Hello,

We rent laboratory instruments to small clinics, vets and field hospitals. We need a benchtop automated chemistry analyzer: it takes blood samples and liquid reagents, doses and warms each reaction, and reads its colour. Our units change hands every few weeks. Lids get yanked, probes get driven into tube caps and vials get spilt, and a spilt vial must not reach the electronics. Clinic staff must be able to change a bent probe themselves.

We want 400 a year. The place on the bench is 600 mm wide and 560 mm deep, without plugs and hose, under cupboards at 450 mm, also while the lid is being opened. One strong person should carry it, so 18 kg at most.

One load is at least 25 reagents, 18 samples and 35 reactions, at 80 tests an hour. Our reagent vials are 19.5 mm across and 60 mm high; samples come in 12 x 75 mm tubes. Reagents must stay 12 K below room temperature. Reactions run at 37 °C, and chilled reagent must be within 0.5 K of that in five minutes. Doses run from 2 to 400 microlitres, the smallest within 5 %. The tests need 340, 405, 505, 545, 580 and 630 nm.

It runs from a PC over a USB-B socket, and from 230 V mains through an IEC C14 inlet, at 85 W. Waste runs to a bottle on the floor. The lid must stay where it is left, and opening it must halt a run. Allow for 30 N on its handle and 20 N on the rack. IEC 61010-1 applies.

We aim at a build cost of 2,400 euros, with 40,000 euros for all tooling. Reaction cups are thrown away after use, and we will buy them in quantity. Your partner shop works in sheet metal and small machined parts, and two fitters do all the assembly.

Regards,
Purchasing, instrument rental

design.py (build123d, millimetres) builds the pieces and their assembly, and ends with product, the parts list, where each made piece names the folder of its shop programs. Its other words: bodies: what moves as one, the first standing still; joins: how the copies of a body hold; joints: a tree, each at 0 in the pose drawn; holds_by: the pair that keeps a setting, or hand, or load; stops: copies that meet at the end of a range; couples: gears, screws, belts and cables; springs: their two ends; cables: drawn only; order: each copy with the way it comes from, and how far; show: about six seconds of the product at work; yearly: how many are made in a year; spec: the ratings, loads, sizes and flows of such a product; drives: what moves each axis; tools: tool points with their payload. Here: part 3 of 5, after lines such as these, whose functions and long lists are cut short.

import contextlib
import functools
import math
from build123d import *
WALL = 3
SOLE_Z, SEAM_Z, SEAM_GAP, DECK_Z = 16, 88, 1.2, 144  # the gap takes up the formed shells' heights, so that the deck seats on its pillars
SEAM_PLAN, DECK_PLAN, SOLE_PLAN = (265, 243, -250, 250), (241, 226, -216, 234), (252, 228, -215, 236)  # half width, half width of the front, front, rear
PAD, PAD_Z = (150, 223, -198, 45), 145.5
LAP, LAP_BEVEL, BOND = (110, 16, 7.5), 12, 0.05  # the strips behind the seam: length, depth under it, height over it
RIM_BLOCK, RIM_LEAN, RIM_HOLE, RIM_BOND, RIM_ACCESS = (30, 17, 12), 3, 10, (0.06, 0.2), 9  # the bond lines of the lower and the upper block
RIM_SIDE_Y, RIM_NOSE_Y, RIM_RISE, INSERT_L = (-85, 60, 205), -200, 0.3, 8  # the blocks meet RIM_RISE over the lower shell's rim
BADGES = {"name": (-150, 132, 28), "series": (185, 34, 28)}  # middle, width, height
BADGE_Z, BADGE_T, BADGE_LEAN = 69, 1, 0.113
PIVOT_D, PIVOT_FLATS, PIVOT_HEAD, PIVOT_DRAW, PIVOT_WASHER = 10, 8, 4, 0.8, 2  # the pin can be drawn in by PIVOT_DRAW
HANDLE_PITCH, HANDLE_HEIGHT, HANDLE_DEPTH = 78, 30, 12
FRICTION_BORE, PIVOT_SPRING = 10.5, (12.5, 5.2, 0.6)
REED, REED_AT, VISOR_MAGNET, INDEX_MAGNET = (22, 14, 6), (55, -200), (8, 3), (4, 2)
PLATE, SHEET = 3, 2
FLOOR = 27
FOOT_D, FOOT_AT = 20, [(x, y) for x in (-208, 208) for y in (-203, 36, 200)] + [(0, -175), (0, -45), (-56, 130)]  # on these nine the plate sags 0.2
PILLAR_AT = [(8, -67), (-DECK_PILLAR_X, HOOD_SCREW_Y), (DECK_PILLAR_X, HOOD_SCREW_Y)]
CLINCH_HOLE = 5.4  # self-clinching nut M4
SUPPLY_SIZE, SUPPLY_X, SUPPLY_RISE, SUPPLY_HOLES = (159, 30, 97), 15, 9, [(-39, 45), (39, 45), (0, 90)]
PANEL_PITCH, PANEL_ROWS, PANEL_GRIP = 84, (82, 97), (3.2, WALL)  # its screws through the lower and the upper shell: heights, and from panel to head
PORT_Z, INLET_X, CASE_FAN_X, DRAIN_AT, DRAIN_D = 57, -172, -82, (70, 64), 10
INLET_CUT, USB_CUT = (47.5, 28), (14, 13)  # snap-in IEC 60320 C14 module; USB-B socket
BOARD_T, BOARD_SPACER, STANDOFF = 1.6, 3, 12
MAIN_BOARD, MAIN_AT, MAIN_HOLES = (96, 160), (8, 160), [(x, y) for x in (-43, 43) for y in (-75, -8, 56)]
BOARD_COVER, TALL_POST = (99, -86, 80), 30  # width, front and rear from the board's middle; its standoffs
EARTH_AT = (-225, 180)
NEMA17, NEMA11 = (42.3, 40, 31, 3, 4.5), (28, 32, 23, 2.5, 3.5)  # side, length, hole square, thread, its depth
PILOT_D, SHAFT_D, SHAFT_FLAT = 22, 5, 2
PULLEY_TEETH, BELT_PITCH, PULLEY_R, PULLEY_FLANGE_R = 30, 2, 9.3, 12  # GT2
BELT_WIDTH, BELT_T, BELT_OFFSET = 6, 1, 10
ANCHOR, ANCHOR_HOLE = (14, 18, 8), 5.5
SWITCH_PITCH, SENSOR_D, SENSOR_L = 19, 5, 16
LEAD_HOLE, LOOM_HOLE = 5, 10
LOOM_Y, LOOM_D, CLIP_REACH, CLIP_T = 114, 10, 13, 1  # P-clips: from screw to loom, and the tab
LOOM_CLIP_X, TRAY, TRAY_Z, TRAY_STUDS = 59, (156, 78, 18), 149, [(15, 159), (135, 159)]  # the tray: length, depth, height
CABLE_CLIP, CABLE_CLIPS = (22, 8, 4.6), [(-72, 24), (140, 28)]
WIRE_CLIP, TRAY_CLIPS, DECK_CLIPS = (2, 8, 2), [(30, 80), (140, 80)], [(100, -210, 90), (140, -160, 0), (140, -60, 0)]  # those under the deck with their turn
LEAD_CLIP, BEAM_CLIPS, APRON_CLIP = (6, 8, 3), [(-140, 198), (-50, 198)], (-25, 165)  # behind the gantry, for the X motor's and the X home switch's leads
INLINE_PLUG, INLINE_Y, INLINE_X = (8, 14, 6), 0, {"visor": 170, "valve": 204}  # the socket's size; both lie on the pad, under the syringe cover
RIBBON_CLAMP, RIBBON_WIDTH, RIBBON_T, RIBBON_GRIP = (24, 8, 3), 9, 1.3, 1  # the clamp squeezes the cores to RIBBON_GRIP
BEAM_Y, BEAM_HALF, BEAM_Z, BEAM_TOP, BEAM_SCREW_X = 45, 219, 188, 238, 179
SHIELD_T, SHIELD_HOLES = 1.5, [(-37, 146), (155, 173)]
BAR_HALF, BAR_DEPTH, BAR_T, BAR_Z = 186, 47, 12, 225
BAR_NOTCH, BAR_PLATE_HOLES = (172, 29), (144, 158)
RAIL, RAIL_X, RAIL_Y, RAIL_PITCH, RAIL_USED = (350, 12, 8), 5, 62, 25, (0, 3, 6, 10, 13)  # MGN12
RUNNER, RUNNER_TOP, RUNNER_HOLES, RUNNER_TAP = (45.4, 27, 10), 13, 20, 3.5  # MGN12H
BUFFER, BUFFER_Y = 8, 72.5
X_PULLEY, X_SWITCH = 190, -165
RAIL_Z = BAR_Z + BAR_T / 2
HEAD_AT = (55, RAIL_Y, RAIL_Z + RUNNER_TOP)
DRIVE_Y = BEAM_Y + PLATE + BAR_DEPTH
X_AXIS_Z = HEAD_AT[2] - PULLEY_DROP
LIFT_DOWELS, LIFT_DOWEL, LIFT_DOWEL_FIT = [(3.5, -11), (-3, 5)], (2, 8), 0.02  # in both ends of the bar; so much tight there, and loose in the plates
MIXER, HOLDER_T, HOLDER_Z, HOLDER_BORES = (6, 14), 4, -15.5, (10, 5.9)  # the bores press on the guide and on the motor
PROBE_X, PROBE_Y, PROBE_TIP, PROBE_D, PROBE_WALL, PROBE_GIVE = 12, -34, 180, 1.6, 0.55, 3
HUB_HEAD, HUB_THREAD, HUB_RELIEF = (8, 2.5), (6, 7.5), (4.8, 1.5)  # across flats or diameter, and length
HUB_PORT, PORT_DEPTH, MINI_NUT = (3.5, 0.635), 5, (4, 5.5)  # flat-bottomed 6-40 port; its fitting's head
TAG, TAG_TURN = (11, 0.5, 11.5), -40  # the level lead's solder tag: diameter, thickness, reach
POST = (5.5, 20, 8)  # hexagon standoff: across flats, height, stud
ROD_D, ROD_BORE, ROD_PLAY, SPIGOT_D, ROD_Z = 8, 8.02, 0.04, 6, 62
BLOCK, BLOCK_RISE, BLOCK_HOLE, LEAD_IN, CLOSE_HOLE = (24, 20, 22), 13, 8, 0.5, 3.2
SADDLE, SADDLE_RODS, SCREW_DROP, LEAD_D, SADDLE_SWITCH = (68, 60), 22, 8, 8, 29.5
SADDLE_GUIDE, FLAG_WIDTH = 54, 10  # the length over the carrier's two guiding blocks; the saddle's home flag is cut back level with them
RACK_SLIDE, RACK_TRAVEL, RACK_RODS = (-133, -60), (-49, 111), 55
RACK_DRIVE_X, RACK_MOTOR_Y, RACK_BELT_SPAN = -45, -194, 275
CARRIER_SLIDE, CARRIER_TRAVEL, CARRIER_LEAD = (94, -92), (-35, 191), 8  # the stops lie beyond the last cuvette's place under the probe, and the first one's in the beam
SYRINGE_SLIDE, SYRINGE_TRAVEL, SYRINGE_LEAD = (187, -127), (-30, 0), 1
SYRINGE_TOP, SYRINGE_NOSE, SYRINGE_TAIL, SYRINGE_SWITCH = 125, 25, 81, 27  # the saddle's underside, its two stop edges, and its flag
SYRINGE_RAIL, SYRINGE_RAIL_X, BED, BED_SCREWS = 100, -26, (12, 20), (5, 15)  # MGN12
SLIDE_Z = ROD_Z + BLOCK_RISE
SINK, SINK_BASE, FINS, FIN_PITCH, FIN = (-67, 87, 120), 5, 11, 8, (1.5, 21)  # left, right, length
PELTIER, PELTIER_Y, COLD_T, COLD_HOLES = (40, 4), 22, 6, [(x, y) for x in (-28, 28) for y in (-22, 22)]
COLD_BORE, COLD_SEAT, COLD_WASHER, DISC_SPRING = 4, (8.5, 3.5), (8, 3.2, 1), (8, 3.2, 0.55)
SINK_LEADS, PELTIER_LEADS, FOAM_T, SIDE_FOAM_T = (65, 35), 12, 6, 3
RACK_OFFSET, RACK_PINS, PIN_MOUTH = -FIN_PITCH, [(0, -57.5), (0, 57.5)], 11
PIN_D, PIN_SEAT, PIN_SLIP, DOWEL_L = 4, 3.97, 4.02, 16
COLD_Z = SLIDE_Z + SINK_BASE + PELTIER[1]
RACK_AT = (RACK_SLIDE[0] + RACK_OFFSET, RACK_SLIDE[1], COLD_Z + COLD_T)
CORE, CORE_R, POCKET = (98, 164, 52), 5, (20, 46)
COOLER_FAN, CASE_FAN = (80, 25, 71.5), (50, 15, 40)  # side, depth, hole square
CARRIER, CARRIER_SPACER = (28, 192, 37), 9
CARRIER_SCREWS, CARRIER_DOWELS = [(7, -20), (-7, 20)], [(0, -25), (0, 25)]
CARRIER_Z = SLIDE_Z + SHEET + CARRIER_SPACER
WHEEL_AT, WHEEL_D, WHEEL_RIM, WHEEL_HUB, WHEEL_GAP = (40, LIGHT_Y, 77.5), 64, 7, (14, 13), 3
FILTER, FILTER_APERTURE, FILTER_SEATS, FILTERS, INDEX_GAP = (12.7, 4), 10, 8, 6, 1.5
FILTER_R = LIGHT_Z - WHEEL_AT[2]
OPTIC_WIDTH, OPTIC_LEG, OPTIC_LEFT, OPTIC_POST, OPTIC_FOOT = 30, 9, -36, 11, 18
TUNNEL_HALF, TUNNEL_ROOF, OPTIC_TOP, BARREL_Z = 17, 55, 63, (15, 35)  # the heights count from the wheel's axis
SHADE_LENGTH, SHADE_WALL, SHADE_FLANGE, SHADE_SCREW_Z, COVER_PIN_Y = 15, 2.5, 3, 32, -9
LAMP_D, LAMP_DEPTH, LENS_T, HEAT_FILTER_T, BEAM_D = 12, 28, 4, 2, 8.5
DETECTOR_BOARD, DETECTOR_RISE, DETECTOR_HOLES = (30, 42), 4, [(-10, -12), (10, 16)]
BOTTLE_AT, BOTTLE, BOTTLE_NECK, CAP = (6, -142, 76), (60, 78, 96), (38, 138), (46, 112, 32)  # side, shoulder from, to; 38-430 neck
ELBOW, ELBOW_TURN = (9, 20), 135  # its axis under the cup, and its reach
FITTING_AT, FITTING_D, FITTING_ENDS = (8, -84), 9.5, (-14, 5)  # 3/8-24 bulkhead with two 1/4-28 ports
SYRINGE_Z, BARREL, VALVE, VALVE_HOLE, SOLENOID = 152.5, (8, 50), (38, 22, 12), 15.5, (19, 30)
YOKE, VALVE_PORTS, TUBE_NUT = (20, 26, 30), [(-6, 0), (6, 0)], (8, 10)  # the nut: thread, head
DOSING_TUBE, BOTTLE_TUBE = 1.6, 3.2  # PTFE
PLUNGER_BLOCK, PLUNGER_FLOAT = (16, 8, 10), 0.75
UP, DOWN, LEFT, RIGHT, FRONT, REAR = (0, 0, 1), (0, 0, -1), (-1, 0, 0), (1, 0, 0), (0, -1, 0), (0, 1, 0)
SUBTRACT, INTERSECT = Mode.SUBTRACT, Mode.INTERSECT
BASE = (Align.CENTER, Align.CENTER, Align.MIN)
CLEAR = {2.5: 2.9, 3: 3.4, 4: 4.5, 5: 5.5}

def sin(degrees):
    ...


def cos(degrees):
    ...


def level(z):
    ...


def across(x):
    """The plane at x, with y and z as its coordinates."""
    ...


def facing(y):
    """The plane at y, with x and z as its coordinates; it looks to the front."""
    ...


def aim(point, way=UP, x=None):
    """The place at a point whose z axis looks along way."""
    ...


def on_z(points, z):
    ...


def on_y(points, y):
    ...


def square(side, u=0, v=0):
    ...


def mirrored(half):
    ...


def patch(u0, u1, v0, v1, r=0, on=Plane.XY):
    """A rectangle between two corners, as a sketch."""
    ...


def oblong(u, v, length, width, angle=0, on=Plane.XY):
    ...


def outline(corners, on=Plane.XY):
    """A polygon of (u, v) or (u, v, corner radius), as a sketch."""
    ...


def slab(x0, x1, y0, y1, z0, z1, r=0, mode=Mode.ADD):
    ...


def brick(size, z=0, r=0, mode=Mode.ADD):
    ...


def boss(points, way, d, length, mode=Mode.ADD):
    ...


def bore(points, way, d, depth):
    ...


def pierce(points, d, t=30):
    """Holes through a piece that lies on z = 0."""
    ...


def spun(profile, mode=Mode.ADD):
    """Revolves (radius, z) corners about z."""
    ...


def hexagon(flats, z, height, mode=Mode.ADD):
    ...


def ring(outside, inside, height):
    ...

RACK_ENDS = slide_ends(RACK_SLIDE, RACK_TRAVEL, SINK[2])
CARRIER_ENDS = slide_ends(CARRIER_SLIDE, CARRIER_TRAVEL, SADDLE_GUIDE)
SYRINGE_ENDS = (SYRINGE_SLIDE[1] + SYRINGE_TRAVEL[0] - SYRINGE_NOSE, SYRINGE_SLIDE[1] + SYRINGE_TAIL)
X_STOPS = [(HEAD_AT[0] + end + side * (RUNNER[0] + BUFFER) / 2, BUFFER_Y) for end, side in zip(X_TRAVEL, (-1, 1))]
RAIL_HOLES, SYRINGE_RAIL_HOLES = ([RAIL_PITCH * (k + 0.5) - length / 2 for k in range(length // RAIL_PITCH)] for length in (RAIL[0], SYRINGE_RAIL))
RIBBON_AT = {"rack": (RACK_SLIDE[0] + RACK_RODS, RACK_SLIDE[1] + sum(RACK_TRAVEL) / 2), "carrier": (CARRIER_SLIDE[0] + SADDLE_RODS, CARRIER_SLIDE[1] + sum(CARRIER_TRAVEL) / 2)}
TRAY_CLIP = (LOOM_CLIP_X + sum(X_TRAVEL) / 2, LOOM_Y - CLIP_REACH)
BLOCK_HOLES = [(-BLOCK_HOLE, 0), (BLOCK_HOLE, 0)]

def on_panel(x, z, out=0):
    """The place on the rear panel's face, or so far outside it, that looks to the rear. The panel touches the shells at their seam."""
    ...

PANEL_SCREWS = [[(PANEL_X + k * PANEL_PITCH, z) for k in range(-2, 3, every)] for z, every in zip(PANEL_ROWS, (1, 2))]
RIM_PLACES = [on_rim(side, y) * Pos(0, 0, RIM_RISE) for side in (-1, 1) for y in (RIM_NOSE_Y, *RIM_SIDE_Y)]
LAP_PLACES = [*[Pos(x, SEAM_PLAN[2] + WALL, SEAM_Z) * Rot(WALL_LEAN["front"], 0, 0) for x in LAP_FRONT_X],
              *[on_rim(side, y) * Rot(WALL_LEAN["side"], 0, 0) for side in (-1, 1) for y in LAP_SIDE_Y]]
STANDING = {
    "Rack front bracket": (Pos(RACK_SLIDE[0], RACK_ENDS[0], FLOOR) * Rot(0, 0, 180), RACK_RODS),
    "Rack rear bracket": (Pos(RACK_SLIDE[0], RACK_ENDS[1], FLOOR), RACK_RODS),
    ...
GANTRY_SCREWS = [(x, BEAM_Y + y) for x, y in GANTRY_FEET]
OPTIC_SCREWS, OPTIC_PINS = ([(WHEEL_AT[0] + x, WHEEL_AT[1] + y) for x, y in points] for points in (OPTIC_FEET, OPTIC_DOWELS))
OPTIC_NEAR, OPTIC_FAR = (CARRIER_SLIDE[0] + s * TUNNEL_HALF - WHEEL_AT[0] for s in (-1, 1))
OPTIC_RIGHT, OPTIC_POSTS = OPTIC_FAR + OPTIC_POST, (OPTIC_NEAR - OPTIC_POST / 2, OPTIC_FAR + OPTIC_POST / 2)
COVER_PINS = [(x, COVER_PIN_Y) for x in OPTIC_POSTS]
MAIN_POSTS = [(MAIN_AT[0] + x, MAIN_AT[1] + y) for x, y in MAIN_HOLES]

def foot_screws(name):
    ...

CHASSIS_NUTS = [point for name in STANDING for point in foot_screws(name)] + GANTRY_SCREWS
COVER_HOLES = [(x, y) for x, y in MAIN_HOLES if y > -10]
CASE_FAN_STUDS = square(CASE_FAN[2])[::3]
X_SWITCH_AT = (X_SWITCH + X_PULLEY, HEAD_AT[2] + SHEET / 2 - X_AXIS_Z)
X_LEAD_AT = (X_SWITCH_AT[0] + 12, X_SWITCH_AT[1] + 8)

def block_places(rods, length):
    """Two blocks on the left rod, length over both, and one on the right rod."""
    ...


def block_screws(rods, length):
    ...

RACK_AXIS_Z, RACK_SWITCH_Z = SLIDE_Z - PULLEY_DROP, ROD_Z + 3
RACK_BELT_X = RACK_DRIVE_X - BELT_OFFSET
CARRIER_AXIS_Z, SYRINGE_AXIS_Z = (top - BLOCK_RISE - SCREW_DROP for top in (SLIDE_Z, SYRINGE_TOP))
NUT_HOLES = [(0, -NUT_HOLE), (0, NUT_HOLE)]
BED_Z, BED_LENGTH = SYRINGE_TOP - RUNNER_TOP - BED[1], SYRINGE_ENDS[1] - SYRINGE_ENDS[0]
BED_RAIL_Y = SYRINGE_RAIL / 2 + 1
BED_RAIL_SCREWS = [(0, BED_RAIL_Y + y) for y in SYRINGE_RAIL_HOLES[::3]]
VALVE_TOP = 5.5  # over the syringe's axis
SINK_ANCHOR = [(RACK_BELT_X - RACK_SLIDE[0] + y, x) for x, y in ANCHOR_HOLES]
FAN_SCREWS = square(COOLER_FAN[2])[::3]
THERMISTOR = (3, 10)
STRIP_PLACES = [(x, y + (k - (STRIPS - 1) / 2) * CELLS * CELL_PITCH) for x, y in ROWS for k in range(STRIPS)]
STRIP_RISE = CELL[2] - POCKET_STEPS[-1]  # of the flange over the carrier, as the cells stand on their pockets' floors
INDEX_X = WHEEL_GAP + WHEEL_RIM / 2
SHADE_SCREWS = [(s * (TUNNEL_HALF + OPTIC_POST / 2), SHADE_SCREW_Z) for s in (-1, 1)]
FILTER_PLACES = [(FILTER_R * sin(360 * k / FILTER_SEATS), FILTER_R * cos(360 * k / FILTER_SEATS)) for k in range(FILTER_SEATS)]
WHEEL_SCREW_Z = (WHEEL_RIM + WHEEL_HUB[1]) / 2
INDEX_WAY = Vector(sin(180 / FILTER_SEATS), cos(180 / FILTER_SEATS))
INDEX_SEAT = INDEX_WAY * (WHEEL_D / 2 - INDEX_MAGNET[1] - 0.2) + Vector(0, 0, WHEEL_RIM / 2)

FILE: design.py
def toothed_wheel(bore_d, hub):
    """About the belt's axis; z = 0 is the face of the plate that carries it."""
    low, high = BELT_OFFSET - 3.5, BELT_OFFSET + 3.5
    with BuildPart() as wheel:
        spun([(bore_d / 2, low - 1), (PULLEY_FLANGE_R, low - 1), (PULLEY_FLANGE_R, low), (PULLEY_R, low), (PULLEY_R, high), (PULLEY_FLANGE_R, high), (PULLEY_FLANGE_R, high + 1), (bore_d / 2, high + 1)])
        if hub:
            bore([(PULLEY_R * cos(360 * k / PULLEY_TEETH), PULLEY_R * sin(360 * k / PULLEY_TEETH), low) for k in range(PULLEY_TEETH)], UP, 1.2, high - low)
            spun([(bore_d / 2, 0.5), (8, 0.5), (8, low - 1), (bore_d / 2, low - 1)])
            bore([(0, 0, 3)], RIGHT, 3, 8)
    return wheel.part


def make_pulley():
    return toothed_wheel(SHAFT_D + 0.02, True)


def make_idler():
    return toothed_wheel(8.1, False)


IDLER_LENGTH = 15


def make_idler_hub():
    with BuildPart() as hub:
        spun([(2.55, 0), (5, 0), (5, 5.4), (4, 5.4), (4, IDLER_LENGTH), (2.55, IDLER_LENGTH)])
    return hub.part


def belt(span):
    """From the pulley at the origin to the idler at x = span."""
    with BuildPart() as loop:
        for r, mode in ((PULLEY_R + BELT_T, Mode.ADD), (PULLEY_R, SUBTRACT)):  # without its teeth
            extrude(oblong(span / 2, 0, span + 2 * r, 2 * r, on=level(BELT_OFFSET)), BELT_WIDTH / 2, both=True, mode=mode)
    return loop.part


def make_x_belt():
    return belt(2 * X_PULLEY)


def make_rack_belt():
    return belt(RACK_BELT_SPAN)


def rail_section(play):
    half, top = RAIL[1] / 2 + play, RAIL[2] + play
    return outline(mirrored([(half, 0), (half, 4.5), (half - 1, 5.5), (half, 6.5), (half, top)]), across(0))


def rail(length, holes):
    with BuildPart() as piece:
        extrude(rail_section(0), length / 2, both=True)
        pierce([(x, 0) for x in holes], 3.5)
        bore([(x, 0, RAIL[2]) for x in holes], DOWN, 6, 4.5)
    return piece.part


def make_rail():
    return rail(RAIL[0], RAIL_HOLES)


def make_syringe_rail():
    return rail(SYRINGE_RAIL, SYRINGE_RAIL_HOLES)


def make_rail_block():
    with BuildPart() as block:
        brick(RUNNER, RUNNER_TOP - RUNNER[2])
        extrude(rail_section(0.03), RUNNER[0] / 2, both=True, mode=SUBTRACT)
        bore(on_z(square(RUNNER_HOLES), RUNNER_TOP), DOWN, 3, RUNNER_TAP)
    return block.part


def make_buffer():
    with BuildPart() as buffer:
        spun([(0, -6), (1.5, -6), (1.5, 0), (BUFFER / 2, 0), (BUFFER / 2, BUFFER, 1), (0, BUFFER)])
    return buffer.part


def make_home_switch():
    with BuildPart() as switch:
        brick((24.5, 6.3, 3), r=1)
        brick((12, 6.3, 10.8))
        slab(-1.55, 1.55, -4, 4, 3.3, 11, mode=SUBTRACT)
        pierce([(s * SWITCH_PITCH / 2, 0) for s in (-1, 1)], 3.3)
    return switch.part


def make_sensor():
    return ring(SENSOR_D, 0, SENSOR_L)


def make_reed_switch():
    with BuildPart() as switch:
        brick(REED, r=1)
    return switch.part


def make_magnet(size):
    return ring(size[0], 0, size[1])


def make_thermistor():
    return ring(THERMISTOR[0], 0, THERMISTOR[1])


def make_mixer_motor():
    return ring(MIXER[0], 0, MIXER[1])


def fan(size):
    side, depth, holes = size
    with BuildPart() as frame:
        brick((side, side, depth), r=4)
        pierce([(0, 0)], side - 3)
        pierce(square(holes), 4.4)
        boss([(0, 0, 0)], UP, side * 0.45, depth - 1)
        with PolarLocations(0, 2):
            Box(side - 2, 3, 1.5, align=BASE)
        with PolarLocations(side * 0.32, 7):
            with Locations((0, 0, depth / 2 + 0.5)):
                Box(side * 0.26, depth * 0.75, 0.8, rotation=(40, 0, 0))
    return frame.part


def make_cooler_fan():
    return fan(COOLER_FAN)


def make_case_fan():
    return fan(CASE_FAN)


def make_peltier():
    with BuildPart() as module:
        brick((PELTIER[0], *PELTIER))
    return module.part


def make_heater():
    with BuildPart() as foil:
        brick((CARRIER[0] - 2, CARRIER[1] - 40, 0.5))
        pierce(CARRIER_SCREWS, 9)
        pierce(CARRIER_DOWELS, 5)
    return foil.part


def make_cut_out():
    with BuildPart() as switch:
        brick((7, 15, 3.5), r=1)
    return switch.part


def make_supply():
    """Its back on y = 0, its terminals at the left."""
    length, depth, height = SUPPLY_SIZE
    with BuildPart() as case:
        slab(-length / 2, length / 2, 0, depth, SUPPLY_RISE, SUPPLY_RISE + height)
        slab(-length / 2, 14 - length / 2, 14, depth, SUPPLY_RISE, SUPPLY_RISE + height, mode=SUBTRACT)
        bore([(12 * i, depth, SUPPLY_RISE + 12 * j) for i in range(-4, 7) for j in range(1, 8)], FRONT, 6, 1)
        bore(on_y(SUPPLY_HOLES, 0), REAR, 3, 3.5)
    return case.part


def make_inlet():
    """The panel's face is z = 0."""
    with BuildPart() as module:
        brick((INLET_CUT[0] + 4, INLET_CUT[1] + 3, 2.5), r=2)
        brick((INLET_CUT[0] - 0.3, INLET_CUT[1] - 0.3, 24), -24, 1.5)
        slab(-22, 2, -9, 9, -12, 3, 2, SUBTRACT)
        slab(10, 21, -9, 9, 2.5, 5.5, 1)
        for s in (-1, 1):
            extrude(outline([(s * (INLET_CUT[0] / 2 - 0.2), -SHEET), (s * (INLET_CUT[0] / 2 + 0.5), -SHEET), (s * (INLET_CUT[0] / 2 - 0.2), -8)], facing(0)), 3, both=True)
    return module.part


def make_lamp():
    with BuildPart() as cartridge:
        spun([(0, -4), (8, -4), (8, 0), (LAMP_D / 2, 0), (LAMP_D / 2, LAMP_DEPTH - LENS_T - HEAT_FILTER_T), (LAMP_D / 2 - 1, LAMP_DEPTH - LENS_T - HEAT_FILTER_T), (LAMP_D / 2 - 1, 11), (3, 11), (3, 20, 2.5), (0, 20)])
    return cartridge.part


def make_lens():
    return ring(LAMP_D, 0, LENS_T)


def make_heat_filter():
    return ring(LAMP_D, 0, HEAT_FILTER_T)


def make_filter():
    return ring(FILTER[0], 0, FILTER[1])


def make_photodiode():
    return ring(8.1, 0, BOARD_SPACER + 4)  # TO-5


def make_valve():
    """z = 0 is the syringe's axis; its port looks to the front, those for bottle and probe to the rear, and the solenoid hangs below."""
    width, depth, height = VALVE
    with BuildPart() as valve:
        slab(-width / 2, width / 2, 0, depth, VALVE_TOP - height, VALVE_TOP, 1)
        boss([(0, depth / 2, VALVE_TOP - height)], DOWN, *SOLENOID)
        bore([(0, 0, 0)], REAR, 6.35, 6)
        bore([(s * VALVE_HOLE, 0, 0) for s in (-1, 1)], REAR, CLEAR[3], depth)
        bore([(0, 0, 0)], REAR, 1, 12)
        bore(on_y(VALVE_PORTS, depth), FRONT, 6.35, TUBE_NUT[0])
    return valve.part


def make_tube_nut(tube):
    """A flangeless 1/4-28 fitting with its ferrule; the port's mouth is z = 0."""
    r = tube / 2 + 0.05
    with BuildPart() as fitting:
        spun([(r, -TUBE_NUT[0]), (3.175, -TUBE_NUT[0]), (3.175, 2), (4, 2), (4, TUBE_NUT[1], 1), (r, TUBE_NUT[1])])
    return fitting.part


def make_probe_fitting():
    """A flangeless 6-40 fitting; the port's mouth is z = 0, and its ferrule seals on the port's floor."""
    r, (flats, height) = HUB_PORT[0] / 2, MINI_NUT
    with BuildPart() as fitting:
        spun([(0, -PORT_DEPTH), (r - 0.4, -PORT_DEPTH), (r - 0.4, 2 - PORT_DEPTH), (r, 2 - PORT_DEPTH), (r, 1), (0, 1)])
        hexagon(flats, 1, height - 1)
        bore([(0, 0, height)], DOWN, DOSING_TUBE + 0.1, height + PORT_DEPTH - 1)
        bore([(0, 0, height)], DOWN, PROBE_D - 2 * PROBE_WALL, height + PORT_DEPTH)
    return fitting.part

def make_solder_tag():
    d, t, reach = TAG
    with BuildPart() as tag:
        Cylinder(d / 2, t, align=BASE)
        slab(0, reach, -1.6, 1.6, 0, t, 1)
        pierce([(0, 0)], HUB_THREAD[0] + 0.3)
    return tag.part


def make_syringe_barrel():
    """From the valve's face along z; 1/4-28 thread, and a bore of 4.6 for 500 microlitres in 30 mm."""
    r, length = BARREL[0] / 2, BARREL[1]
    with BuildPart() as barrel:
        spun([(0.5, -6), (3.175, -6), (3.175, 0), (r + 0.7, 0), (r + 0.7, 7), (r, 7), (r, length), (2.32, length), (2.32, 7), (0.5, 7)])
    return barrel.part


VALVE_Y = SYRINGE_ENDS[1] - VALVE[1]
PLUNGER_END = VALVE_Y - SYRINGE_SLIDE[1] - PLUNGER_BLOCK[1] / 2


def make_plunger():
    """At its stop, the tip stays 1 off the barrel's end; its button has an M3 thread."""
    with BuildPart() as plunger:
        spun([(0, 8), (2.3, 8), (2.3, PLUNGER_END - 4), (3.5, PLUNGER_END - 4), (3.5, PLUNGER_END), (0, PLUNGER_END)])
        bore([(0, 0, PLUNGER_END)], DOWN, 3, 7)
    return plunger.part


def bottle_form(wall):
    side, shoulder, throat = BOTTLE
    with BuildPart() as form:
        brick((side - 2 * wall, side - 2 * wall, shoulder - wall), wall, 9 - wall)
        neck = BOTTLE_NECK[0] / 2 - 2 - wall
        loft([patch(wall - side / 2, side / 2 - wall, wall - side / 2, side / 2 - wall, 9 - wall, level(shoulder)), patch(-neck, neck, -neck, neck, neck - 1, level(throat))], ruled=True)
        boss([(0, 0, throat)], UP, 2 * neck, BOTTLE_NECK[1] - throat)
    return form.part


def make_bottle():
    with BuildPart() as bottle:
        add(bottle_form(0))
        boss([(0, 0, CAP[1] - 6)], UP, BOTTLE_NECK[0] + 4, 3)
        boss([(0, 0, CAP[1] + 6)], UP, BOTTLE_NECK[0], BOTTLE_NECK[1] - CAP[1] - 6)
        add(bottle_form(1.2), mode=SUBTRACT)
    return bottle.part


def make_bottle_cap():
    d, z, height = CAP
    with BuildPart() as cap:
        spun([(BOTTLE_NECK[0] / 2, 0), (d / 2, 0), (d / 2, height, 4), (2.2, height), (2.2, BOTTLE_NECK[1] - z), (BOTTLE_NECK[0] / 2, BOTTLE_NECK[1] - z)])
    return cap.part


def make_fitting():
    """A bulkhead union with a flat-bottomed port at each end; the panel's face is z = 0."""
    low, high = FITTING_ENDS
    with BuildPart() as fitting:
        hexagon(14, 0, high)
        boss([(0, 0, 0)], DOWN, FITTING_D, -low)
        bore([(0, 0, low)], UP, 1.5, high - low)
        bore([(0, 0, low)], UP, 6.35, TUBE_NUT[0])
        bore([(0, 0, high)], DOWN, 6.35, TUBE_NUT[0])
    return fitting.part


def make_fitting_nut():
    return nut(FITTING_D, 14, 4)


def make_drain_elbow():
    """M6, with a barb for 6 x 8 hose along x; z = 0 is its seat."""
    drop, reach = ELBOW
    with BuildPart() as elbow:
        hexagon(10, -3, 3)
        boss([(0, 0, 0)], UP, 6, 7)
        boss([(0, 0, 0)], DOWN, 9, drop + 4.5)
        boss([(0, 0, -drop)], RIGHT, 6.2, reach)
        boss([(reach - 6, 0, -drop)], RIGHT, 7.2, 3)
        bore([(0, 0, -drop - 2.5)], UP, 4, 20)
        bore([(0, 0, -drop)], RIGHT, 3.8, reach)
    return elbow.part


def make_drain_barb():
    """A bulkhead barb for 6 x 8 hose, with an M6 port outside for the waste line's nipple; the panel's face is z = 0."""
    with BuildPart() as barb:
        hexagon(14, 0, 4)
        spun([(0, -20), (3, -20), (3.6, -15), (3.1, -15), (3.1, -8), (DRAIN_D / 2, -8), (DRAIN_D / 2, 0), (0, 0)])
        bore([(0, 0, 4)], DOWN, 4.5, 24)
        bore([(0, 0, 4)], DOWN, 6, 8)
    return barb.part


def make_drain_nut():
    return nut(DRAIN_D, 14, 4)


def make_handle():
    half = HANDLE_PITCH / 2
    with BuildPart() as handle:
        bow = [(half - 13, HANDLE_HEIGHT - 6, 6), (half - 7, 14, 6), (half - 7, 0), (half + 8, 0), (half + 6, 12, 12), (half - 8, HANDLE_HEIGHT, 12)]
        extrude(outline(mirrored(bow), facing(0)), HANDLE_DEPTH / 2, both=True)
        bore([(s * half, 0, 0) for s in (-1, 1)], UP, 4, 9)
    return handle.part


def make_clamp_lever():
    with BuildPart() as lever:
        spun([(0, -10), (2.5, -10), (2.5, 0), (6, 0), (6, 13, 2), (0, 13)])
        extrude(outline([(-4, -4), (-44, -3, 2.5), (-44, 3, 2.5), (-4, 4)], level(6)), 6)
    return lever.part


def lead_bush(hole, t):
    """The panel's face is z = 0; four fingers snap behind it."""
    r = hole / 2
    with BuildPart() as bush:
        spun([(r - 0.6, -t - 2), (r - 0.2, -t - 2), (r + 0.3, -t), (r - 0.05, -t), (r - 0.05, 0), (r + 1, 0), (r + 1, 0.8), (r - 0.6, 0.8)])
        for size in ((hole + 1, hole / 4), (hole / 4, hole + 1)):
            brick((*size, t + 2), -t - 2, mode=SUBTRACT)
    return bush.part


def make_lead_bush():
    return lead_bush(LEAD_HOLE, PLATE)


def make_loom_bush():
    return lead_bush(LOOM_HOLE, SINK_BASE)


def make_p_clip():
    """Its screw is at the origin, and the loom runs along x."""
    r = LOOM_D / 2 + CLIP_T
    with BuildPart() as clip:
        slab(-5, 5, -5, CLIP_REACH, 0, CLIP_T, 1)
        boss([(-5, CLIP_REACH, r)], RIGHT, 2 * r - 0.1, 10)
        bore([(-5, CLIP_REACH, r)], RIGHT, LOOM_D + 0.1, 10)
        pierce([(0, 0)], 4.3, CLIP_T)
    return clip.part


def make_cable_clip(room):
    width, length, height = room
    with BuildPart() as clip:
        brick((width + 12, length, 1), r=1)
        brick((width + 2, length, height + 1))
        brick(room, mode=SUBTRACT)
    return clip.part


def make_inline_socket():
    """Its mouth is y = 0, and its lead leaves at +y."""
    width, length, height = INLINE_PLUG
    with BuildPart() as socket:
        slab(-width / 2, width / 2, 0, length, 0, height, 0.5)
        slab(1 - width / 2, width / 2 - 1, 0, length / 2, 1, height - 1, mode=SUBTRACT)
    return socket.part


def make_inline_plug():
    width, length, height = INLINE_PLUG
    with BuildPart() as plug:
        slab(-width / 2, width / 2, -length / 2, 0, 0.5, height - 0.5, 0.5)
        slab(1 - width / 2, width / 2 - 1, 0, length / 2, 1, height - 1)
    return plug.part


def make_earth_lug():
    with BuildPart() as lug:
        extrude(oblong(4, 0, 16, 8), 0.8)
        boss([(7, 0, 2)], RIGHT, 4, 7)
        pierce([(0, 0)], 4.3)
    return lug.part


def make_lock_washer_m4():
    return ring(8, 4.3, 0.8)


def make_foot():
    with BuildPart() as foot:
        spun([(4.5, 0), (FOOT_D / 2 - 1, 0, 2), (FOOT_D / 2, SOLE_Z), (2.25, SOLE_Z), (2.25, SOLE_Z - 7), (4.5, SOLE_Z - 7)])
    return foot.part


# ---------------------------------------------------------------- standard parts

@functools.cache
def make_screw(kind, d, length):
    """A button head, pan head, cap or set screw, from the face that bears."""
    r, key = d / 2, {2.5: 1.5, 3: 2, 4: 2.5, 5: 3}[d]
    rim, top = {"Screw": (0.95 * d, 0.55 * d), "Pan screw": (d * (1 if d > 3 else 0.933), 0.78 * d), "Cap screw": (0.75 * d + 0.5, d), "Set screw": (r, 0)}[kind]
    head = {"Screw": [(r, 0), (rim, 0), (rim, 0.15 * top), (0.8 * rim, 0.6 * top), (0.45 * rim, top)], "Pan screw": [(r, 0), (rim, 0), (rim, top, 0.55 * top)],
            "Cap screw": [(r, 0), (rim, 0), (rim, top, 0.3)], "Set screw": [(r, 0)]}[kind]
    with BuildPart() as screw:
        spun([(0, -length), (0.77 * r, -length), (r, 0.12 * d - length), *head, (0, top)])
        if kind == "Pan screw":
            brick((d, 0.2 * d, top), top / 2, mode=SUBTRACT)
            brick((0.2 * d, d, top), top / 2, mode=SUBTRACT)
        else:
            hexagon(d / 2 if kind == "Set screw" else key, top - 0.4 * d, d, SUBTRACT)
    return screw.part


def nut(d, flats, height, collar=0):
    with BuildPart() as piece:
        hexagon(flats, 0, height)
        if collar:
            boss([(0, 0, height)], UP, 0.93 * flats, collar)
        pierce([(0, 0)], d)
    return piece.part


def make_nut_m4():
    return nut(4, 7, 3.2)


def make_lock_nut_m3():
    return nut(3, 5.5, 2.4, 1.6)


def make_lock_nut_m5():
    return nut(5, 8, 4.7, 1.5)


def make_pivot_washer():
    return ring(15, 5.3, PIVOT_WASHER)


def make_pivot_spring():
    return ring(*PIVOT_SPRING)  # the room that it takes under load


def make_washer_m3():
    return ring(7, 3.2, 0.5)


def make_insulating_washer():
    return ring(*COLD_WASHER)


def make_disc_spring():
    return ring(*DISC_SPRING)  # the room that it takes under load


def make_clinch_nut():
    with BuildPart() as piece:
        spun([(2, -0.9), (CLINCH_HOLE / 2, -0.9), (CLINCH_HOLE / 2, 0), (3.95, 0), (3.95, 2), (2, 2)])
    return piece.part


def make_clinch_stud(d, length):
    with BuildPart() as stud:
        spun([(0, 0), (d / 2, 0), (d / 2, length - 0.12 * d), (0.385 * d, length), (0, length)])
    return stud.part


def make_insert(d):
    """Brass, set hot; its face is z = 0."""
    with BuildPart() as insert:
        spun([(d / 2, -INSERT_L), (d / 2 + 0.5, -INSERT_L), (d / 2 + 0.5, 0), (d / 2, 0)])
    return insert.part


def make_dowel():
    return ring(PIN_D, 0, DOWEL_L)


def make_lift_dowel():
    with BuildPart() as dowel:
        Cylinder(LIFT_DOWEL[0] / 2, LIFT_DOWEL[1], align=BASE)
        chamfer(dowel.edges().filter_by(GeomType.CIRCLE), 0.2)
    return dowel.part


def make_clinch_standoff():
    return ring(4.2, 3, STANDOFF)


def make_hex_standoff(height):
    flats, _, stud = POST
    with BuildPart() as standoff:
        hexagon(flats, 0, height)
        boss([(0, 0, 0)], DOWN, 3, stud)
        bore([(0, 0, height)], DOWN, 3, stud + 1)
    return standoff.part


# ---------------------------------------------------------------- where each copy goes, in the order of assembly

PLACES, BODIES, JOINS, ORDER = {}, {"frame": []}, [], []
BENCH = [(ORDER, "frame")]
STANDARD = {"Screw": "ISO7380", "Pan screw": "ISO7045", "Cap screw": "ISO4762", "Set screw": "ISO4026"}


def copy(piece, place, body=None):
    PLACES.setdefault(piece, []).append(place)
    name = f"{piece}-{len(PLACES[piece])}"
    BODIES.setdefault(body or BENCH[-1][1], []).append(name)
    return name


def step(names, way=UP, travel=40, **how):
    BENCH[-1][0].append({"put": names, **(how or {"from": list(way), "travel": travel})})
    return names


def fit(piece, places, way=UP, travel=40, body=None, join=None, **how):
    """Puts copies of a piece in one step; join is (copy, kind)."""
    names = [copy(piece, place, body) for place in (places if isinstance(places, list) else [places])]
    JOINS.extend([name, *join] for name in names if join)
    return step(names, way, travel, **how)


def screw(d, length, points, way=UP, base=Pos(), kind="Screw", body=None):
    """Drives screws whose heads bear at the points and look along way, both in the frame of base."""
    places = [base * aim(point, way) for point in points]
    return fit(f"{kind} M{d}x{length}", places, [round(v, 5) for v in Plane(places[0]).z_dir], length + 2, body)


@contextlib.contextmanager
def aside(name, way=UP, travel=120, body=None, **how):
    """What is fitted inside is built on the bench, and goes in as one."""
    BENCH.append(([], body or BENCH[-1][1]))
    yield
    steps, _ = BENCH.pop()
    BENCH[-1][0].append({"group": name, "steps": steps})
    step(["@" + name], way, travel, **how)


def clinch(sheet, points, way=UP):
    fit("Clinch nut", [aim(point, way) for point in points], [round(v, 5) for v in way], 8, join=(sheet, "press"))


def fit_p_clip(place, body=None):
    fit("P-clip", place, UP, 15, body)
    screw(4, 6, [(0, 0, CLIP_T)], UP, place, body=body)


def fit_loop_clamp(place, body):
    fit("Loop clamp", place, LEFT, 10, body)
    screw(2.5, 6, [(0, 0, PLATE)], UP, place, body=body)


def fit_inline_plug(name, turn):
    """The visor's and the valve's face opposite ways, so that their leads can't be swapped."""
    place = Pos(INLINE_X[name], INLINE_Y, PAD_Z) * Rot(0, 0, turn)
    socket, _ = step([copy("Inline socket", place), copy("Inline plug", place)], UP, 15)
    JOINS.append([socket, "Upper shell-1", "glue"])


def from_below(points, length):
    screw(4, length, on_z(points, FLOOR - PLATE), DOWN)


def fit_bracket(name):
    return fit(name, STANDING[name][0])[0]


def screw_down(*names, t=PLATE):
    """From above, through the brackets' feet into the chassis's clinch nuts."""
    screw(4, 8, on_z([point for name in names for point in foot_screws(name)], FLOOR + t))


def fit_motor(case, rotor, place, body, size, grip=PLATE, length=6, plug=0):
    """A stepper from behind its plate, and its four screws from the front."""
    step([copy(case, place * Rot(0, 0, plug)), copy(rotor, place, body)], list(-Plane(place).z_dir), 330 if "screw" in rotor else 30)
    screw(size[3], length, on_z(square(size[2]), grip), UP, place)


def fit_pulley(face, body):
    fit("Pulley", face, list(Plane(face).z_dir), 20, body)
    screw(3, 5, [(SHAFT_FLAT + 5, 0, 3)], RIGHT, face, "Set screw", body)


def fit_idler(face, body):
    way = Plane(face).z_dir
    step([copy("Idler hub", face), copy("Idler", face, body)], list(way), 20)
    screw(5, 25, [(0, 0, IDLER_LENGTH)], UP, face)
    fit("Lock nut M5", face * aim((0, 0, -PLATE), DOWN), list(-way), 12)


def fit_switch(place):
    fit("Home switch", place, list(Plane(place).z_dir), 15)
    screw(3, 6, [(s * SWITCH_PITCH / 2, 0, 3) for s in (-1, 1)], UP, place)


def fit_board(piece, place, holes):
    """On spacers; place is where the spacers stand."""
    way = list(Plane(place).z_dir)
    fit("Board spacer", [place * Pos(x, y) for x, y in holes], way, 10)
    fit(piece, place * Pos(0, 0, BOARD_SPACER), way, 10)


@contextlib.contextmanager
def rod_slide(name, top, rods, length, ends):
    """A slide is built on the bench and set down whole: rods pressed into the rear bracket, the loose blocks, and the front bracket screwed to the rods.
    The carriage is screwed on last, while the rods hold its blocks in line."""
    x, body, run, (*guiding, floating) = top.position.X, name.lower(), 220, [top * Pos(*point) for point in block_places(rods, length)]
    with aside(f"{body} slide", UP, 140):
        rear = fit_bracket(f"{name} rear bracket")
        if name == "Carrier":
            fit_motor("Carrier motor", "Carrier screw", aim((x, ends[1] + PLATE, CARRIER_AXIS_Z), FRONT, UP), "carrier screw", NEMA17)
        left, _ = fit("Slide rod", [aim((x + s * rods, ends[0], ROD_Z), REAR) for s in (-1, 1)], FRONT, 20, join=(rear, "press"))
        fit("Bumper", aim((x - rods, ends[1], ROD_Z), FRONT), FRONT, ends[1] - ends[0] + 10, join=(left, "press"))
        fit("Slide block", guiding, FRONT, run, body)
        with aside(f"{body} floating block", FRONT, run, body):
            fit("Floating block", floating)
            fit_ribbon_clamp(floating * aim((0, 0, -BLOCK[2]), DOWN), 8)
        if name == "Carrier":
            fit("Carrier nut", top, FRONT, run, body)
        fit("Bumper", aim((x - rods, ends[0], ROD_Z), REAR), FRONT, 20, join=(left, "press"))
        with aside(f"{body} end", FRONT, 30):
            front = fit_bracket(f"{name} front bracket")
            if name == "Carrier":
                fit("Flanged bush", aim((x, ends[0], CARRIER_AXIS_Z), REAR), REAR, 10, join=(front, "press"))
                fit_switch(aim((x + SADDLE_SWITCH, ends[0], SLIDE_Z + SHEET / 2), REAR, UP))
            else:
                fit_switch(aim((x, ends[0], RACK_SWITCH_Z), REAR))
        screw(4, 8, [(x + s * rods, ends[0] - PLATE, ROD_Z) for s in (-1, 1)], FRONT)
        BENCH.append((BENCH[-1][0], body))
        yield
        BENCH.pop()
    screw_down(f"{name} rear bracket", f"{name} front bracket")


def fit_ribbon_clamp(place, length):
    fit("Ribbon clamp", place, list(Plane(place).z_dir), 10)
    screw(3, length, on_z(BLOCK_HOLES, RIBBON_CLAMP[2]), UP, place)


def fit_bulkhead(piece, keeper, place, grip):
    way = Plane(place).z_dir
    fit(piece, place, list(way), 25)
    fit(keeper, place * aim((0, 0, -grip), DOWN), list(-way), 25)


# All screws are A2 stainless. Those on the head, the slides, the pulleys and the wheel go into metal with medium threadlocker.
# Chassis, supply and main board; the incoming earth has a nut of its own
fit("Chassis", Pos(0, 0, FLOOR - PLATE))
fit("Clinch standoff", [Pos(x, y, FLOOR - PLATE) for x, y in MAIN_POSTS], DOWN, 20, join=("Chassis-1", "press"))
clinch("Chassis-1", on_z(FOOT_AT, FLOOR))
clinch("Chassis-1", on_z(CHASSIS_NUTS, FLOOR - PLATE), DOWN)
fit("Pillar", [Pos(x, y, FLOOR) for x, y in PILLAR_AT], UP, 20)
from_below(PILLAR_AT, 10)
from_below([EARTH_AT], 16)
fit("Cable clip", [Pos(x, y, FLOOR) for x, y in CABLE_CLIPS], join=("Chassis-1", "glue"))
for x, y in RIBBON_AT.values():
    fit_ribbon_clamp(Pos(x, y, FLOOR), 6)
for piece, rise, turn in (("Lock washer M4", 0, 0), ("Nut M4", 0.8, 0), ("Earth lug", 4, 45), ("Nut M4", 4.8, 0), ("Earth lug", 8, -30), ("Lock washer M4", 8.8, 0), ("Nut M4", 9.6, 0)):
    fit(piece, Pos(*EARTH_AT, FLOOR + rise) * Rot(0, 0, turn), UP, 15)
fit_bracket("Guard")
screw_down("Guard", t=SHEET)
SUPPLY_AT = STANDING["Guard"][0] * Pos(SUPPLY_X, SHEET)
fit("Power supply", SUPPLY_AT, REAR)
screw(3, 5, on_y(SUPPLY_HOLES, -SHEET), FRONT, SUPPLY_AT)
MAIN_Z = FLOOR - PLATE + STANDOFF
fit("Main board", Pos(*MAIN_AT, MAIN_Z))
MAIN_TOP = Pos(*MAIN_AT, MAIN_Z + BOARD_T)
screw(3, 6, on_z([hole for hole in MAIN_HOLES if hole not in COVER_HOLES], 0), UP, MAIN_TOP)
fit("Tall standoff", [MAIN_TOP * Pos(x, y) for x, y in COVER_HOLES], UP, 12)
INLET_AT, CASE_FAN_AT, DRAIN_PLACE = on_panel(INLET_X, PORT_Z), on_panel(CASE_FAN_X, PORT_Z), on_panel(*DRAIN_AT)
OUTWARD, INWARD = (tuple(s * Plane(INLET_AT).z_dir) for s in (1, -1))
with aside("rear panel", REAR, 50):
    fit_bracket("Rear panel")
    for row in PANEL_SCREWS:
        clinch("Rear panel-1", [on_panel(x, z, -SHEET).position for x, z in row], tuple(-Plane(on_panel(*row[0])).z_dir))
    fit("Fan stud", [CASE_FAN_AT * aim((u, v, 0), DOWN) for u, v in CASE_FAN_STUDS], OUTWARD, 30, join=("Rear panel-1", "press"))
    fit("Case fan", CASE_FAN_AT * aim((0, 0, -SHEET), DOWN), INWARD)  # blows room air in
    fit("Lock nut M3", [CASE_FAN_AT * aim((u, v, -SHEET - CASE_FAN[1]), DOWN) for u, v in CASE_FAN_STUDS], INWARD, 10)
screw_down("Rear panel", t=SHEET)

# Rack drive, slide and cooler
RACK_PULLEY, RACK_IDLER = (aim((RACK_DRIVE_X, y, RACK_AXIS_Z), LEFT, UP) for y in (RACK_MOTOR_Y, RACK_MOTOR_Y + RACK_BELT_SPAN))
for name in ("Rack motor bracket", "Rack idler bracket"):
    fit_bracket(name)
    screw_down(name)
fit_motor("Belt motor", "Belt rotor", Pos(PLATE, 0, 0) * RACK_PULLEY, "rack rotor", NEMA17)
fit_pulley(RACK_PULLEY, "rack rotor")
fit_idler(RACK_IDLER, "rack idler")
SINK_AT = Pos(*RACK_SLIDE, SLIDE_Z)
with rod_slide("Rack", SINK_AT, RACK_RODS, SINK[2], RACK_ENDS):
    with aside("rack carriage", UP, 60):
        fit("Heat sink", SINK_AT)
        fit("Loom bush", SINK_AT * Pos(*SINK_LEADS, SINK_BASE), UP, 10, join=("Heat sink-1", "snap"))
        fit("Cooler fan", SINK_AT * aim((0, 0, -FIN[1]), DOWN), DOWN)  # draws through the fins, and blows down through the chassis and out of the sole
        screw(4, 50, on_z(FAN_SCREWS, -FIN[1] - COOLER_FAN[1]), DOWN, SINK_AT, "Cap screw")
    screw(3, 12, on_z(block_screws(RACK_RODS, SINK[2]), SINK_BASE), UP, SINK_AT)
fit("Rack belt", aim((RACK_DRIVE_X, RACK_MOTOR_Y, RACK_AXIS_Z), LEFT, REAR), in_place="wound")  # an endless belt, slipped over both wheels and tensioned in the idler's slot
RACK_GRIP = Pos(RACK_BELT_X, RACK_SLIDE[1], SLIDE_Z - ANCHOR[2]) * Rot(0, 0, 90)
fit("Belt anchor", RACK_GRIP, RIGHT, 25, "rack")
fit("Belt clamp", RACK_GRIP * Pos(0, 0, -BELT_T - PLATE), RIGHT, 25, "rack")
screw(3, 18, on_z(SINK_ANCHOR, SINK_BASE), UP, SINK_AT, body="rack")
COOLER_AT = Pos(*RACK_AT[:2], SLIDE_Z + SINK_BASE)
fit("Cooler foam", COOLER_AT, body="rack", join=("Heat sink-1", "glue"))
fit("Peltier module", [COOLER_AT * Pos(0, s * PELTIER_Y) for s in (-1, 1)], body="rack")  # thermal paste on both faces
COLD_AT = Pos(*RACK_AT[:2], COLD_Z)
with aside("cold plate", body="rack"):
    fit("Cold plate", COLD_AT)
    fit("Locating pin", [COLD_AT * Pos(x, y, COLD_T) for x, y in RACK_PINS], UP, 15, join=("Cold plate-1", "press"))
    fit("Thermistor", COLD_AT * aim((0, CORE[1] / 2, COLD_T / 2), FRONT), REAR, 15, join=("Cold plate-1", "glue"))
seat = COLD_T - COLD_SEAT[1]
for piece, size in (("Insulating washer", COLD_WASHER), ("Disc spring", DISC_SPRING)):  # each spring keeps 400 N on the modules
    fit(piece, [COLD_AT * Pos(x, y, seat) for x, y in COLD_HOLES], UP, 10, "rack")
    seat += size[2]
screw(3, 12, on_z(COLD_HOLES, seat), UP, COLD_AT, body="rack")

# Cuvette slide
CARRIER_AT, saddle = Pos(*CARRIER_SLIDE, CARRIER_Z), Pos(*CARRIER_SLIDE, SLIDE_Z)
with rod_slide("Carrier", saddle, SADDLE_RODS, SADDLE_GUIDE, CARRIER_ENDS):
    fit("Saddle", saddle)
    screw(3, 8, on_z(block_screws(SADDLE_RODS, SADDLE_GUIDE) + NUT_HOLES, SHEET), UP, saddle)
    fit("Cable clip", saddle * Pos(SADDLE_RODS, 12, SHEET) * Rot(0, 0, 90), join=("Saddle-1", "glue"))
    fit("Carrier spacer", [saddle * Pos(x, y, SHEET) for x, y in CARRIER_SCREWS])
    with aside("warm block", UP, 30):
        fit("Cuvette carrier", CARRIER_AT)
        fit("Dowel", [saddle * Pos(x, y) for x, y in CARRIER_DOWELS], DOWN, 10, join=("Cuvette carrier-1", "press"))
        fit("Heater", CARRIER_AT * Pos(0, 0, -0.5), DOWN, join=("Cuvette carrier-1", "glue"))
        fit("Thermal cut-out", CARRIER_AT * Pos(0, CARRIER[1] / 2 - 10, -3.5), DOWN, join=("Cuvette carrier-1", "glue"))
        fit("Thermistor", CARRIER_AT * aim((0, CARRIER[1] / 2, 5), FRONT), REAR, 15, join=("Cuvette carrier-1", "glue"))
    screw(3, 16, on_z(CARRIER_SCREWS, 0), DOWN, saddle)
for x, y in STRIP_PLACES:
    fit("Cuvette strip", CARRIER_AT * Pos(x, y, CARRIER[2] + STRIP_RISE), body="carrier", join=("Cuvette carrier-1", "rests"))

OPTIC_AT = Pos(*WHEEL_AT)
WHEEL_PLACE = OPTIC_AT * aim((WHEEL_GAP, 0, 0), RIGHT)
with aside("photometer"):
    fit("Optical block", OPTIC_AT)
    fit_motor("Wheel motor", "Wheel rotor", OPTIC_AT * aim((-OPTIC_LEG, 0, 0), RIGHT), "wheel", NEMA11, OPTIC_LEG, 12, plug=-90)
    pressed = ("Optical block-1", "press")
    fit("Dowel", [Pos(x, y, FLOOR - PLATE) for x, y in OPTIC_PINS], DOWN, 20, join=pressed)
    fit("Locating pin", [OPTIC_AT * Pos(x, y, OPTIC_TOP) for x, y in COVER_PINS], UP, 10, join=pressed)
    fit("Aperture", OPTIC_AT * aim((0, 0, FILTER_R), LEFT), RIGHT, 8, join=pressed)
    with aside("filter wheel", body="wheel", path=[[WHEEL_HUB[1] + 1, 0, 0], [0, 90, 0]]):
        fit("Filter wheel", WHEEL_PLACE)
        fit("Filter", [WHEEL_PLACE * Pos(x, y, 1) for x, y in FILTER_PLACES[:FILTERS]], LEFT, 10, join=("Filter wheel-1", "glue"))
        fit("Index magnet", WHEEL_PLACE * aim(INDEX_SEAT, tuple(INDEX_WAY), UP), (0, INDEX_WAY.X, INDEX_WAY.Y), 5, join=("Filter wheel-1", "glue"))
    screw(3, 5, [(SHAFT_FLAT + 5, 0, WHEEL_SCREW_Z)], RIGHT, WHEEL_PLACE, "Set screw", "wheel")
    fit("Hall sensor", OPTIC_AT * Pos(INDEX_X, 0, WHEEL_D / 2 + INDEX_GAP), UP, 20, join=("Optical block-1", "glue"))
    fit("Light tube", OPTIC_AT * aim((OPTIC_NEAR, 0, FILTER_R), LEFT), join=pressed, path=[[30, 0, 0], [0, 40, 0]])
    fit("Aperture", OPTIC_AT * aim((OPTIC_FAR, 0, FILTER_R), RIGHT), LEFT, 8, join=pressed)
    for turn in (0, 180):
        face = Pos(CARRIER_SLIDE[0], *WHEEL_AT[1:]) * Rot(0, 0, turn) * Pos(0, OPTIC_WIDTH / 2)
        fit("Light hood", face, list(Plane(face).y_dir), 20)
        screw(3, 8, on_y(SHADE_SCREWS, SHADE_FLANGE), REAR, face)
    lamp = OPTIC_AT * aim((OPTIC_LEFT, 0, FILTER_R), RIGHT)
    fit("Lens", lamp * Pos(0, 0, LAMP_DEPTH - LENS_T), LEFT)
    fit("Heat filter", lamp * Pos(0, 0, LAMP_DEPTH - LENS_T - HEAT_FILTER_T), LEFT)
    fit("Lamp", lamp, LEFT)
    screw(3, 5, [(OPTIC_LEFT + 8, 0, FILTER_R + LAMP_D / 2 + 5)], UP, OPTIC_AT, "Set screw")
    detector = OPTIC_AT * aim((OPTIC_RIGHT, 0, FILTER_R), RIGHT)
    fit("Board spacer", [detector * Pos(u, v) for u, v in DETECTOR_HOLES], RIGHT, 10)
    with aside("detector", RIGHT, 15):
        fit("Detector board", detector * Pos(0, DETECTOR_RISE, BOARD_SPACER))
        fit("Photodiode", detector * Pos(0, 0, -4), LEFT, 10, join=("Detector board-1", "solder"))
    screw(3, 10, on_z(DETECTOR_HOLES, BOARD_SPACER + BOARD_T), UP, detector)
from_below(OPTIC_SCREWS, 12)

# Syringe pump, on a preloaded rail so that the saddle doesn't rock when it turns back
PUMP_X, (PUMP_FRONT, PUMP_REAR) = SYRINGE_SLIDE[0], SYRINGE_ENDS
with aside("syringe pump", UP, 140):
    bed, saddle = Pos(PUMP_X + SYRINGE_RAIL_X, PUMP_FRONT, BED_Z), Pos(*SYRINGE_SLIDE, SYRINGE_TOP)
    fit("Syringe bed", bed)
    step([copy("Syringe rail", bed * Pos(0, BED_RAIL_Y, BED[1]) * Rot(0, 0, 90)), copy("Syringe rail block", saddle * Pos(SYRINGE_RAIL_X, 0, -RUNNER_TOP) * Rot(0, 0, 90), "syringe")])
    screw(3, 10, on_z(BED_RAIL_SCREWS, BED[1] + RAIL[2] - 4.5), UP, bed, "Cap screw")
    with aside("syringe drive", REAR, 150):
        fit_bracket("Syringe rear bracket")
        fit_motor("Syringe motor", "Syringe screw", aim((PUMP_X, PUMP_REAR + PLATE, SYRINGE_AXIS_Z), FRONT, UP), "syringe screw", NEMA17)
        fit_switch(aim((PUMP_X + SYRINGE_SWITCH, PUMP_REAR, SYRINGE_TOP + SHEET / 2), FRONT, UP))
    screw(4, 10, [(0, BED_LENGTH + PLATE, z) for z in BED_SCREWS], REAR, bed)
    fit("Syringe nut", saddle, FRONT, 80, "syringe")
    fit("Syringe saddle", saddle, FRONT, 120, "syringe")
    screw(3, 5, on_z(square(RUNNER_HOLES, SYRINGE_RAIL_X), SHEET), UP, saddle, body="syringe")
    fit("Plunger yoke", saddle * Pos(0, 0, SHEET), body="syringe")
    screw(3, 10, on_z(NUT_HOLES, 2 * SHEET), UP, saddle, body="syringe")
    with aside("syringe end", FRONT, 30):
        fit("Flanged bush", aim((PUMP_X, PUMP_FRONT, SYRINGE_AXIS_Z), REAR), REAR, 10, join=(fit_bracket("Syringe front bracket"), "press"))
    screw(4, 10, [(0, -PLATE, z) for z in BED_SCREWS], FRONT, bed)
screw_down("Syringe rear bracket", "Syringe front bracket")

# Gantry with its rail, its X drive and the loom
BAR_AT = Pos(0, BEAM_Y + PLATE, BAR_Z)
X_PULLEY_AT, X_IDLER_AT = (aim((s * X_PULLEY, DRIVE_Y, X_AXIS_Z), FRONT) for s in (-1, 1))

with aside("gantry", UP, 230):
    fit("Gantry", Pos(0, BEAM_Y, FLOOR))
    clinch("Gantry-1", on_y(SHIELD_HOLES, BEAM_Y + PLATE), REAR)
    fit("Clinch stud", [aim(point, REAR) for point in on_y(TRAY_STUDS, BEAM_Y)], FRONT, 15, join=("Gantry-1", "press"))
    with aside("tray", REAR, 20):
        fit("Loom tray", Pos(0, BEAM_Y + PLATE, TRAY_Z))
        clinch("Loom tray-1", on_z([TRAY_CLIP], TRAY_Z), DOWN)
        fit_p_clip(Pos(*TRAY_CLIP, TRAY_Z + SHEET))
        fit("Wire clip", [Pos(x, y, TRAY_Z + SHEET) * Rot(0, 0, 90) for x, y in TRAY_CLIPS], UP, 10, join=("Loom tray-1", "glue"))
    fit("Nut M4", [aim(point, REAR) for point in on_y(TRAY_STUDS, BEAM_Y + PLATE + SHEET)], REAR, 10)
    fit("Lead clip", [aim(point, REAR, UP) for point in on_y(BEAM_CLIPS, BEAM_Y + PLATE)] + [aim(point, REAR) for point in on_y([APRON_CLIP], BEAM_Y + PLATE)], REAR, 10, join=("Gantry-1", "glue"))
    fit("Rail bar", BAR_AT, REAR, 60)
    screw(4, 10, [(k * BEAM_SCREW_X, BEAM_Y, BAR_Z) for k in (-1, 0, 1)], FRONT)
    step([copy("Rail", Pos(RAIL_X, RAIL_Y, RAIL_Z)), copy("Rail block", Pos(*HEAD_AT[:2], RAIL_Z), "head")])
    screw(3, 10, [(RAIL_X + RAIL_HOLES[k], RAIL_Y, RAIL_Z + RAIL[2] - 4.5) for k in RAIL_USED], kind="Cap screw")
    fit("Buffer", [Pos(x, y, RAIL_Z) for x, y in X_STOPS], UP, 15)
    with aside("x drive", REAR, 60):
        fit("X motor plate", Pos(0, PLATE, 0) * X_PULLEY_AT)
        fit_motor("Belt motor", "Belt rotor", Pos(0, PLATE, 0) * X_PULLEY_AT * Rot(0, 0, 180), "x rotor", NEMA17)
        fit_pulley(X_PULLEY_AT * Rot(0, 0, 180), "x rotor")
        fit("Lead bush", X_PULLEY_AT * aim((*X_LEAD_AT, -PLATE), DOWN), REAR, 10, join=("X motor plate-1", "snap"))
        fit_switch(X_PULLEY_AT * Pos(*X_SWITCH_AT) * Rot(0, 0, 90))
    with aside("x idler", REAR, 60):
        fit("X idler plate", Pos(0, PLATE, 0) * X_IDLER_AT)
        fit_idler(X_IDLER_AT, "x idler")
    screw(4, 10, [(s * x, DRIVE_Y + PLATE, BAR_Z) for s in (-1, 1) for x in BAR_PLATE_HOLES], REAR)
    fit("X belt", X_PULLEY_AT, in_place="wound")  # an endless belt, laid round the bar before the two plates go on
    fit("Shield", aim((0, BEAM_Y, BEAM_Z), FRONT), FRONT)
    screw(4, 8, on_y(SHIELD_HOLES, BEAM_Y - SHIELD_T), FRONT, kind="Pan screw")
fit("Screw M4x8", [Pos(x, y, FLOOR + PLATE) for x, y in GANTRY_SCREWS], path=[[0, 0, 130], [0, 180, 0]])
fit_bracket("Bottle stand")
screw_down("Bottle stand")

# Every socket of the main board is plugged now, while it lies open: also x motor, x home, the loom, and the two tails for the visor's and the valve's inline plugs
fit("Board cover", MAIN_TOP * Pos(0, 0, TALL_POST), path=[[0, 0, 45], [0, 190, 0]])
screw(3, 6, on_z(COVER_HOLES, TALL_POST + SHEET), UP, MAIN_TOP)

# Shells. The strips lap their seam; eight screws from below and the rear panel tie it. The blocks are bonded in pairs, screwed together, with methacrylate
fit("Foot spacer", [Pos(x, y, SOLE_Z + WALL) for x, y in FOOT_AT], DOWN)
with aside("tub", DOWN, 100):
    fit("Lower shell", Pos())
    fit("Lap strip", [place * Pos(0, BOND) for place in LAP_PLACES], UP, 30, join=("Lower shell-1", "glue"))
    fit("Rim block", [place * Pos(0, RIM_BOND[0]) * Rot(0, 180, 0) for place in RIM_PLACES], UP, 20, join=("Lower shell-1", "glue"))
fit("Foot", [Pos(x, y) for x, y in FOOT_AT], DOWN)
screw(4, 20, on_z(FOOT_AT, SOLE_Z - 7), DOWN)
BADGE_Y = SEAM_PLAN[2] + (SEAM_Z - BADGE_Z) * BADGE_LEAN - 0.02
for piece, (x, _, _) in zip(("Name plate", "Series plate"), BADGES.values()):
    fit(piece, aim((x, BADGE_Y, BADGE_Z), (0, -1, -BADGE_LEAN)), FRONT, 10, join=("Lower shell-1", "glue"))
screw(4, 8, [on_panel(x, z, PANEL_GRIP[0]).position for x, z in PANEL_SCREWS[0]], OUTWARD)
fit("Mains inlet", INLET_AT, OUTWARD, 35, join=("Rear panel-1", "snap"))
fit_bulkhead("Drain barb", "Drain nut", DRAIN_PLACE, SHEET)
SIDES, CUP_AT = (Rot(0, 0, 180), Pos()), Pos(PROBE_X, PROBE_Y, DECK_Z)
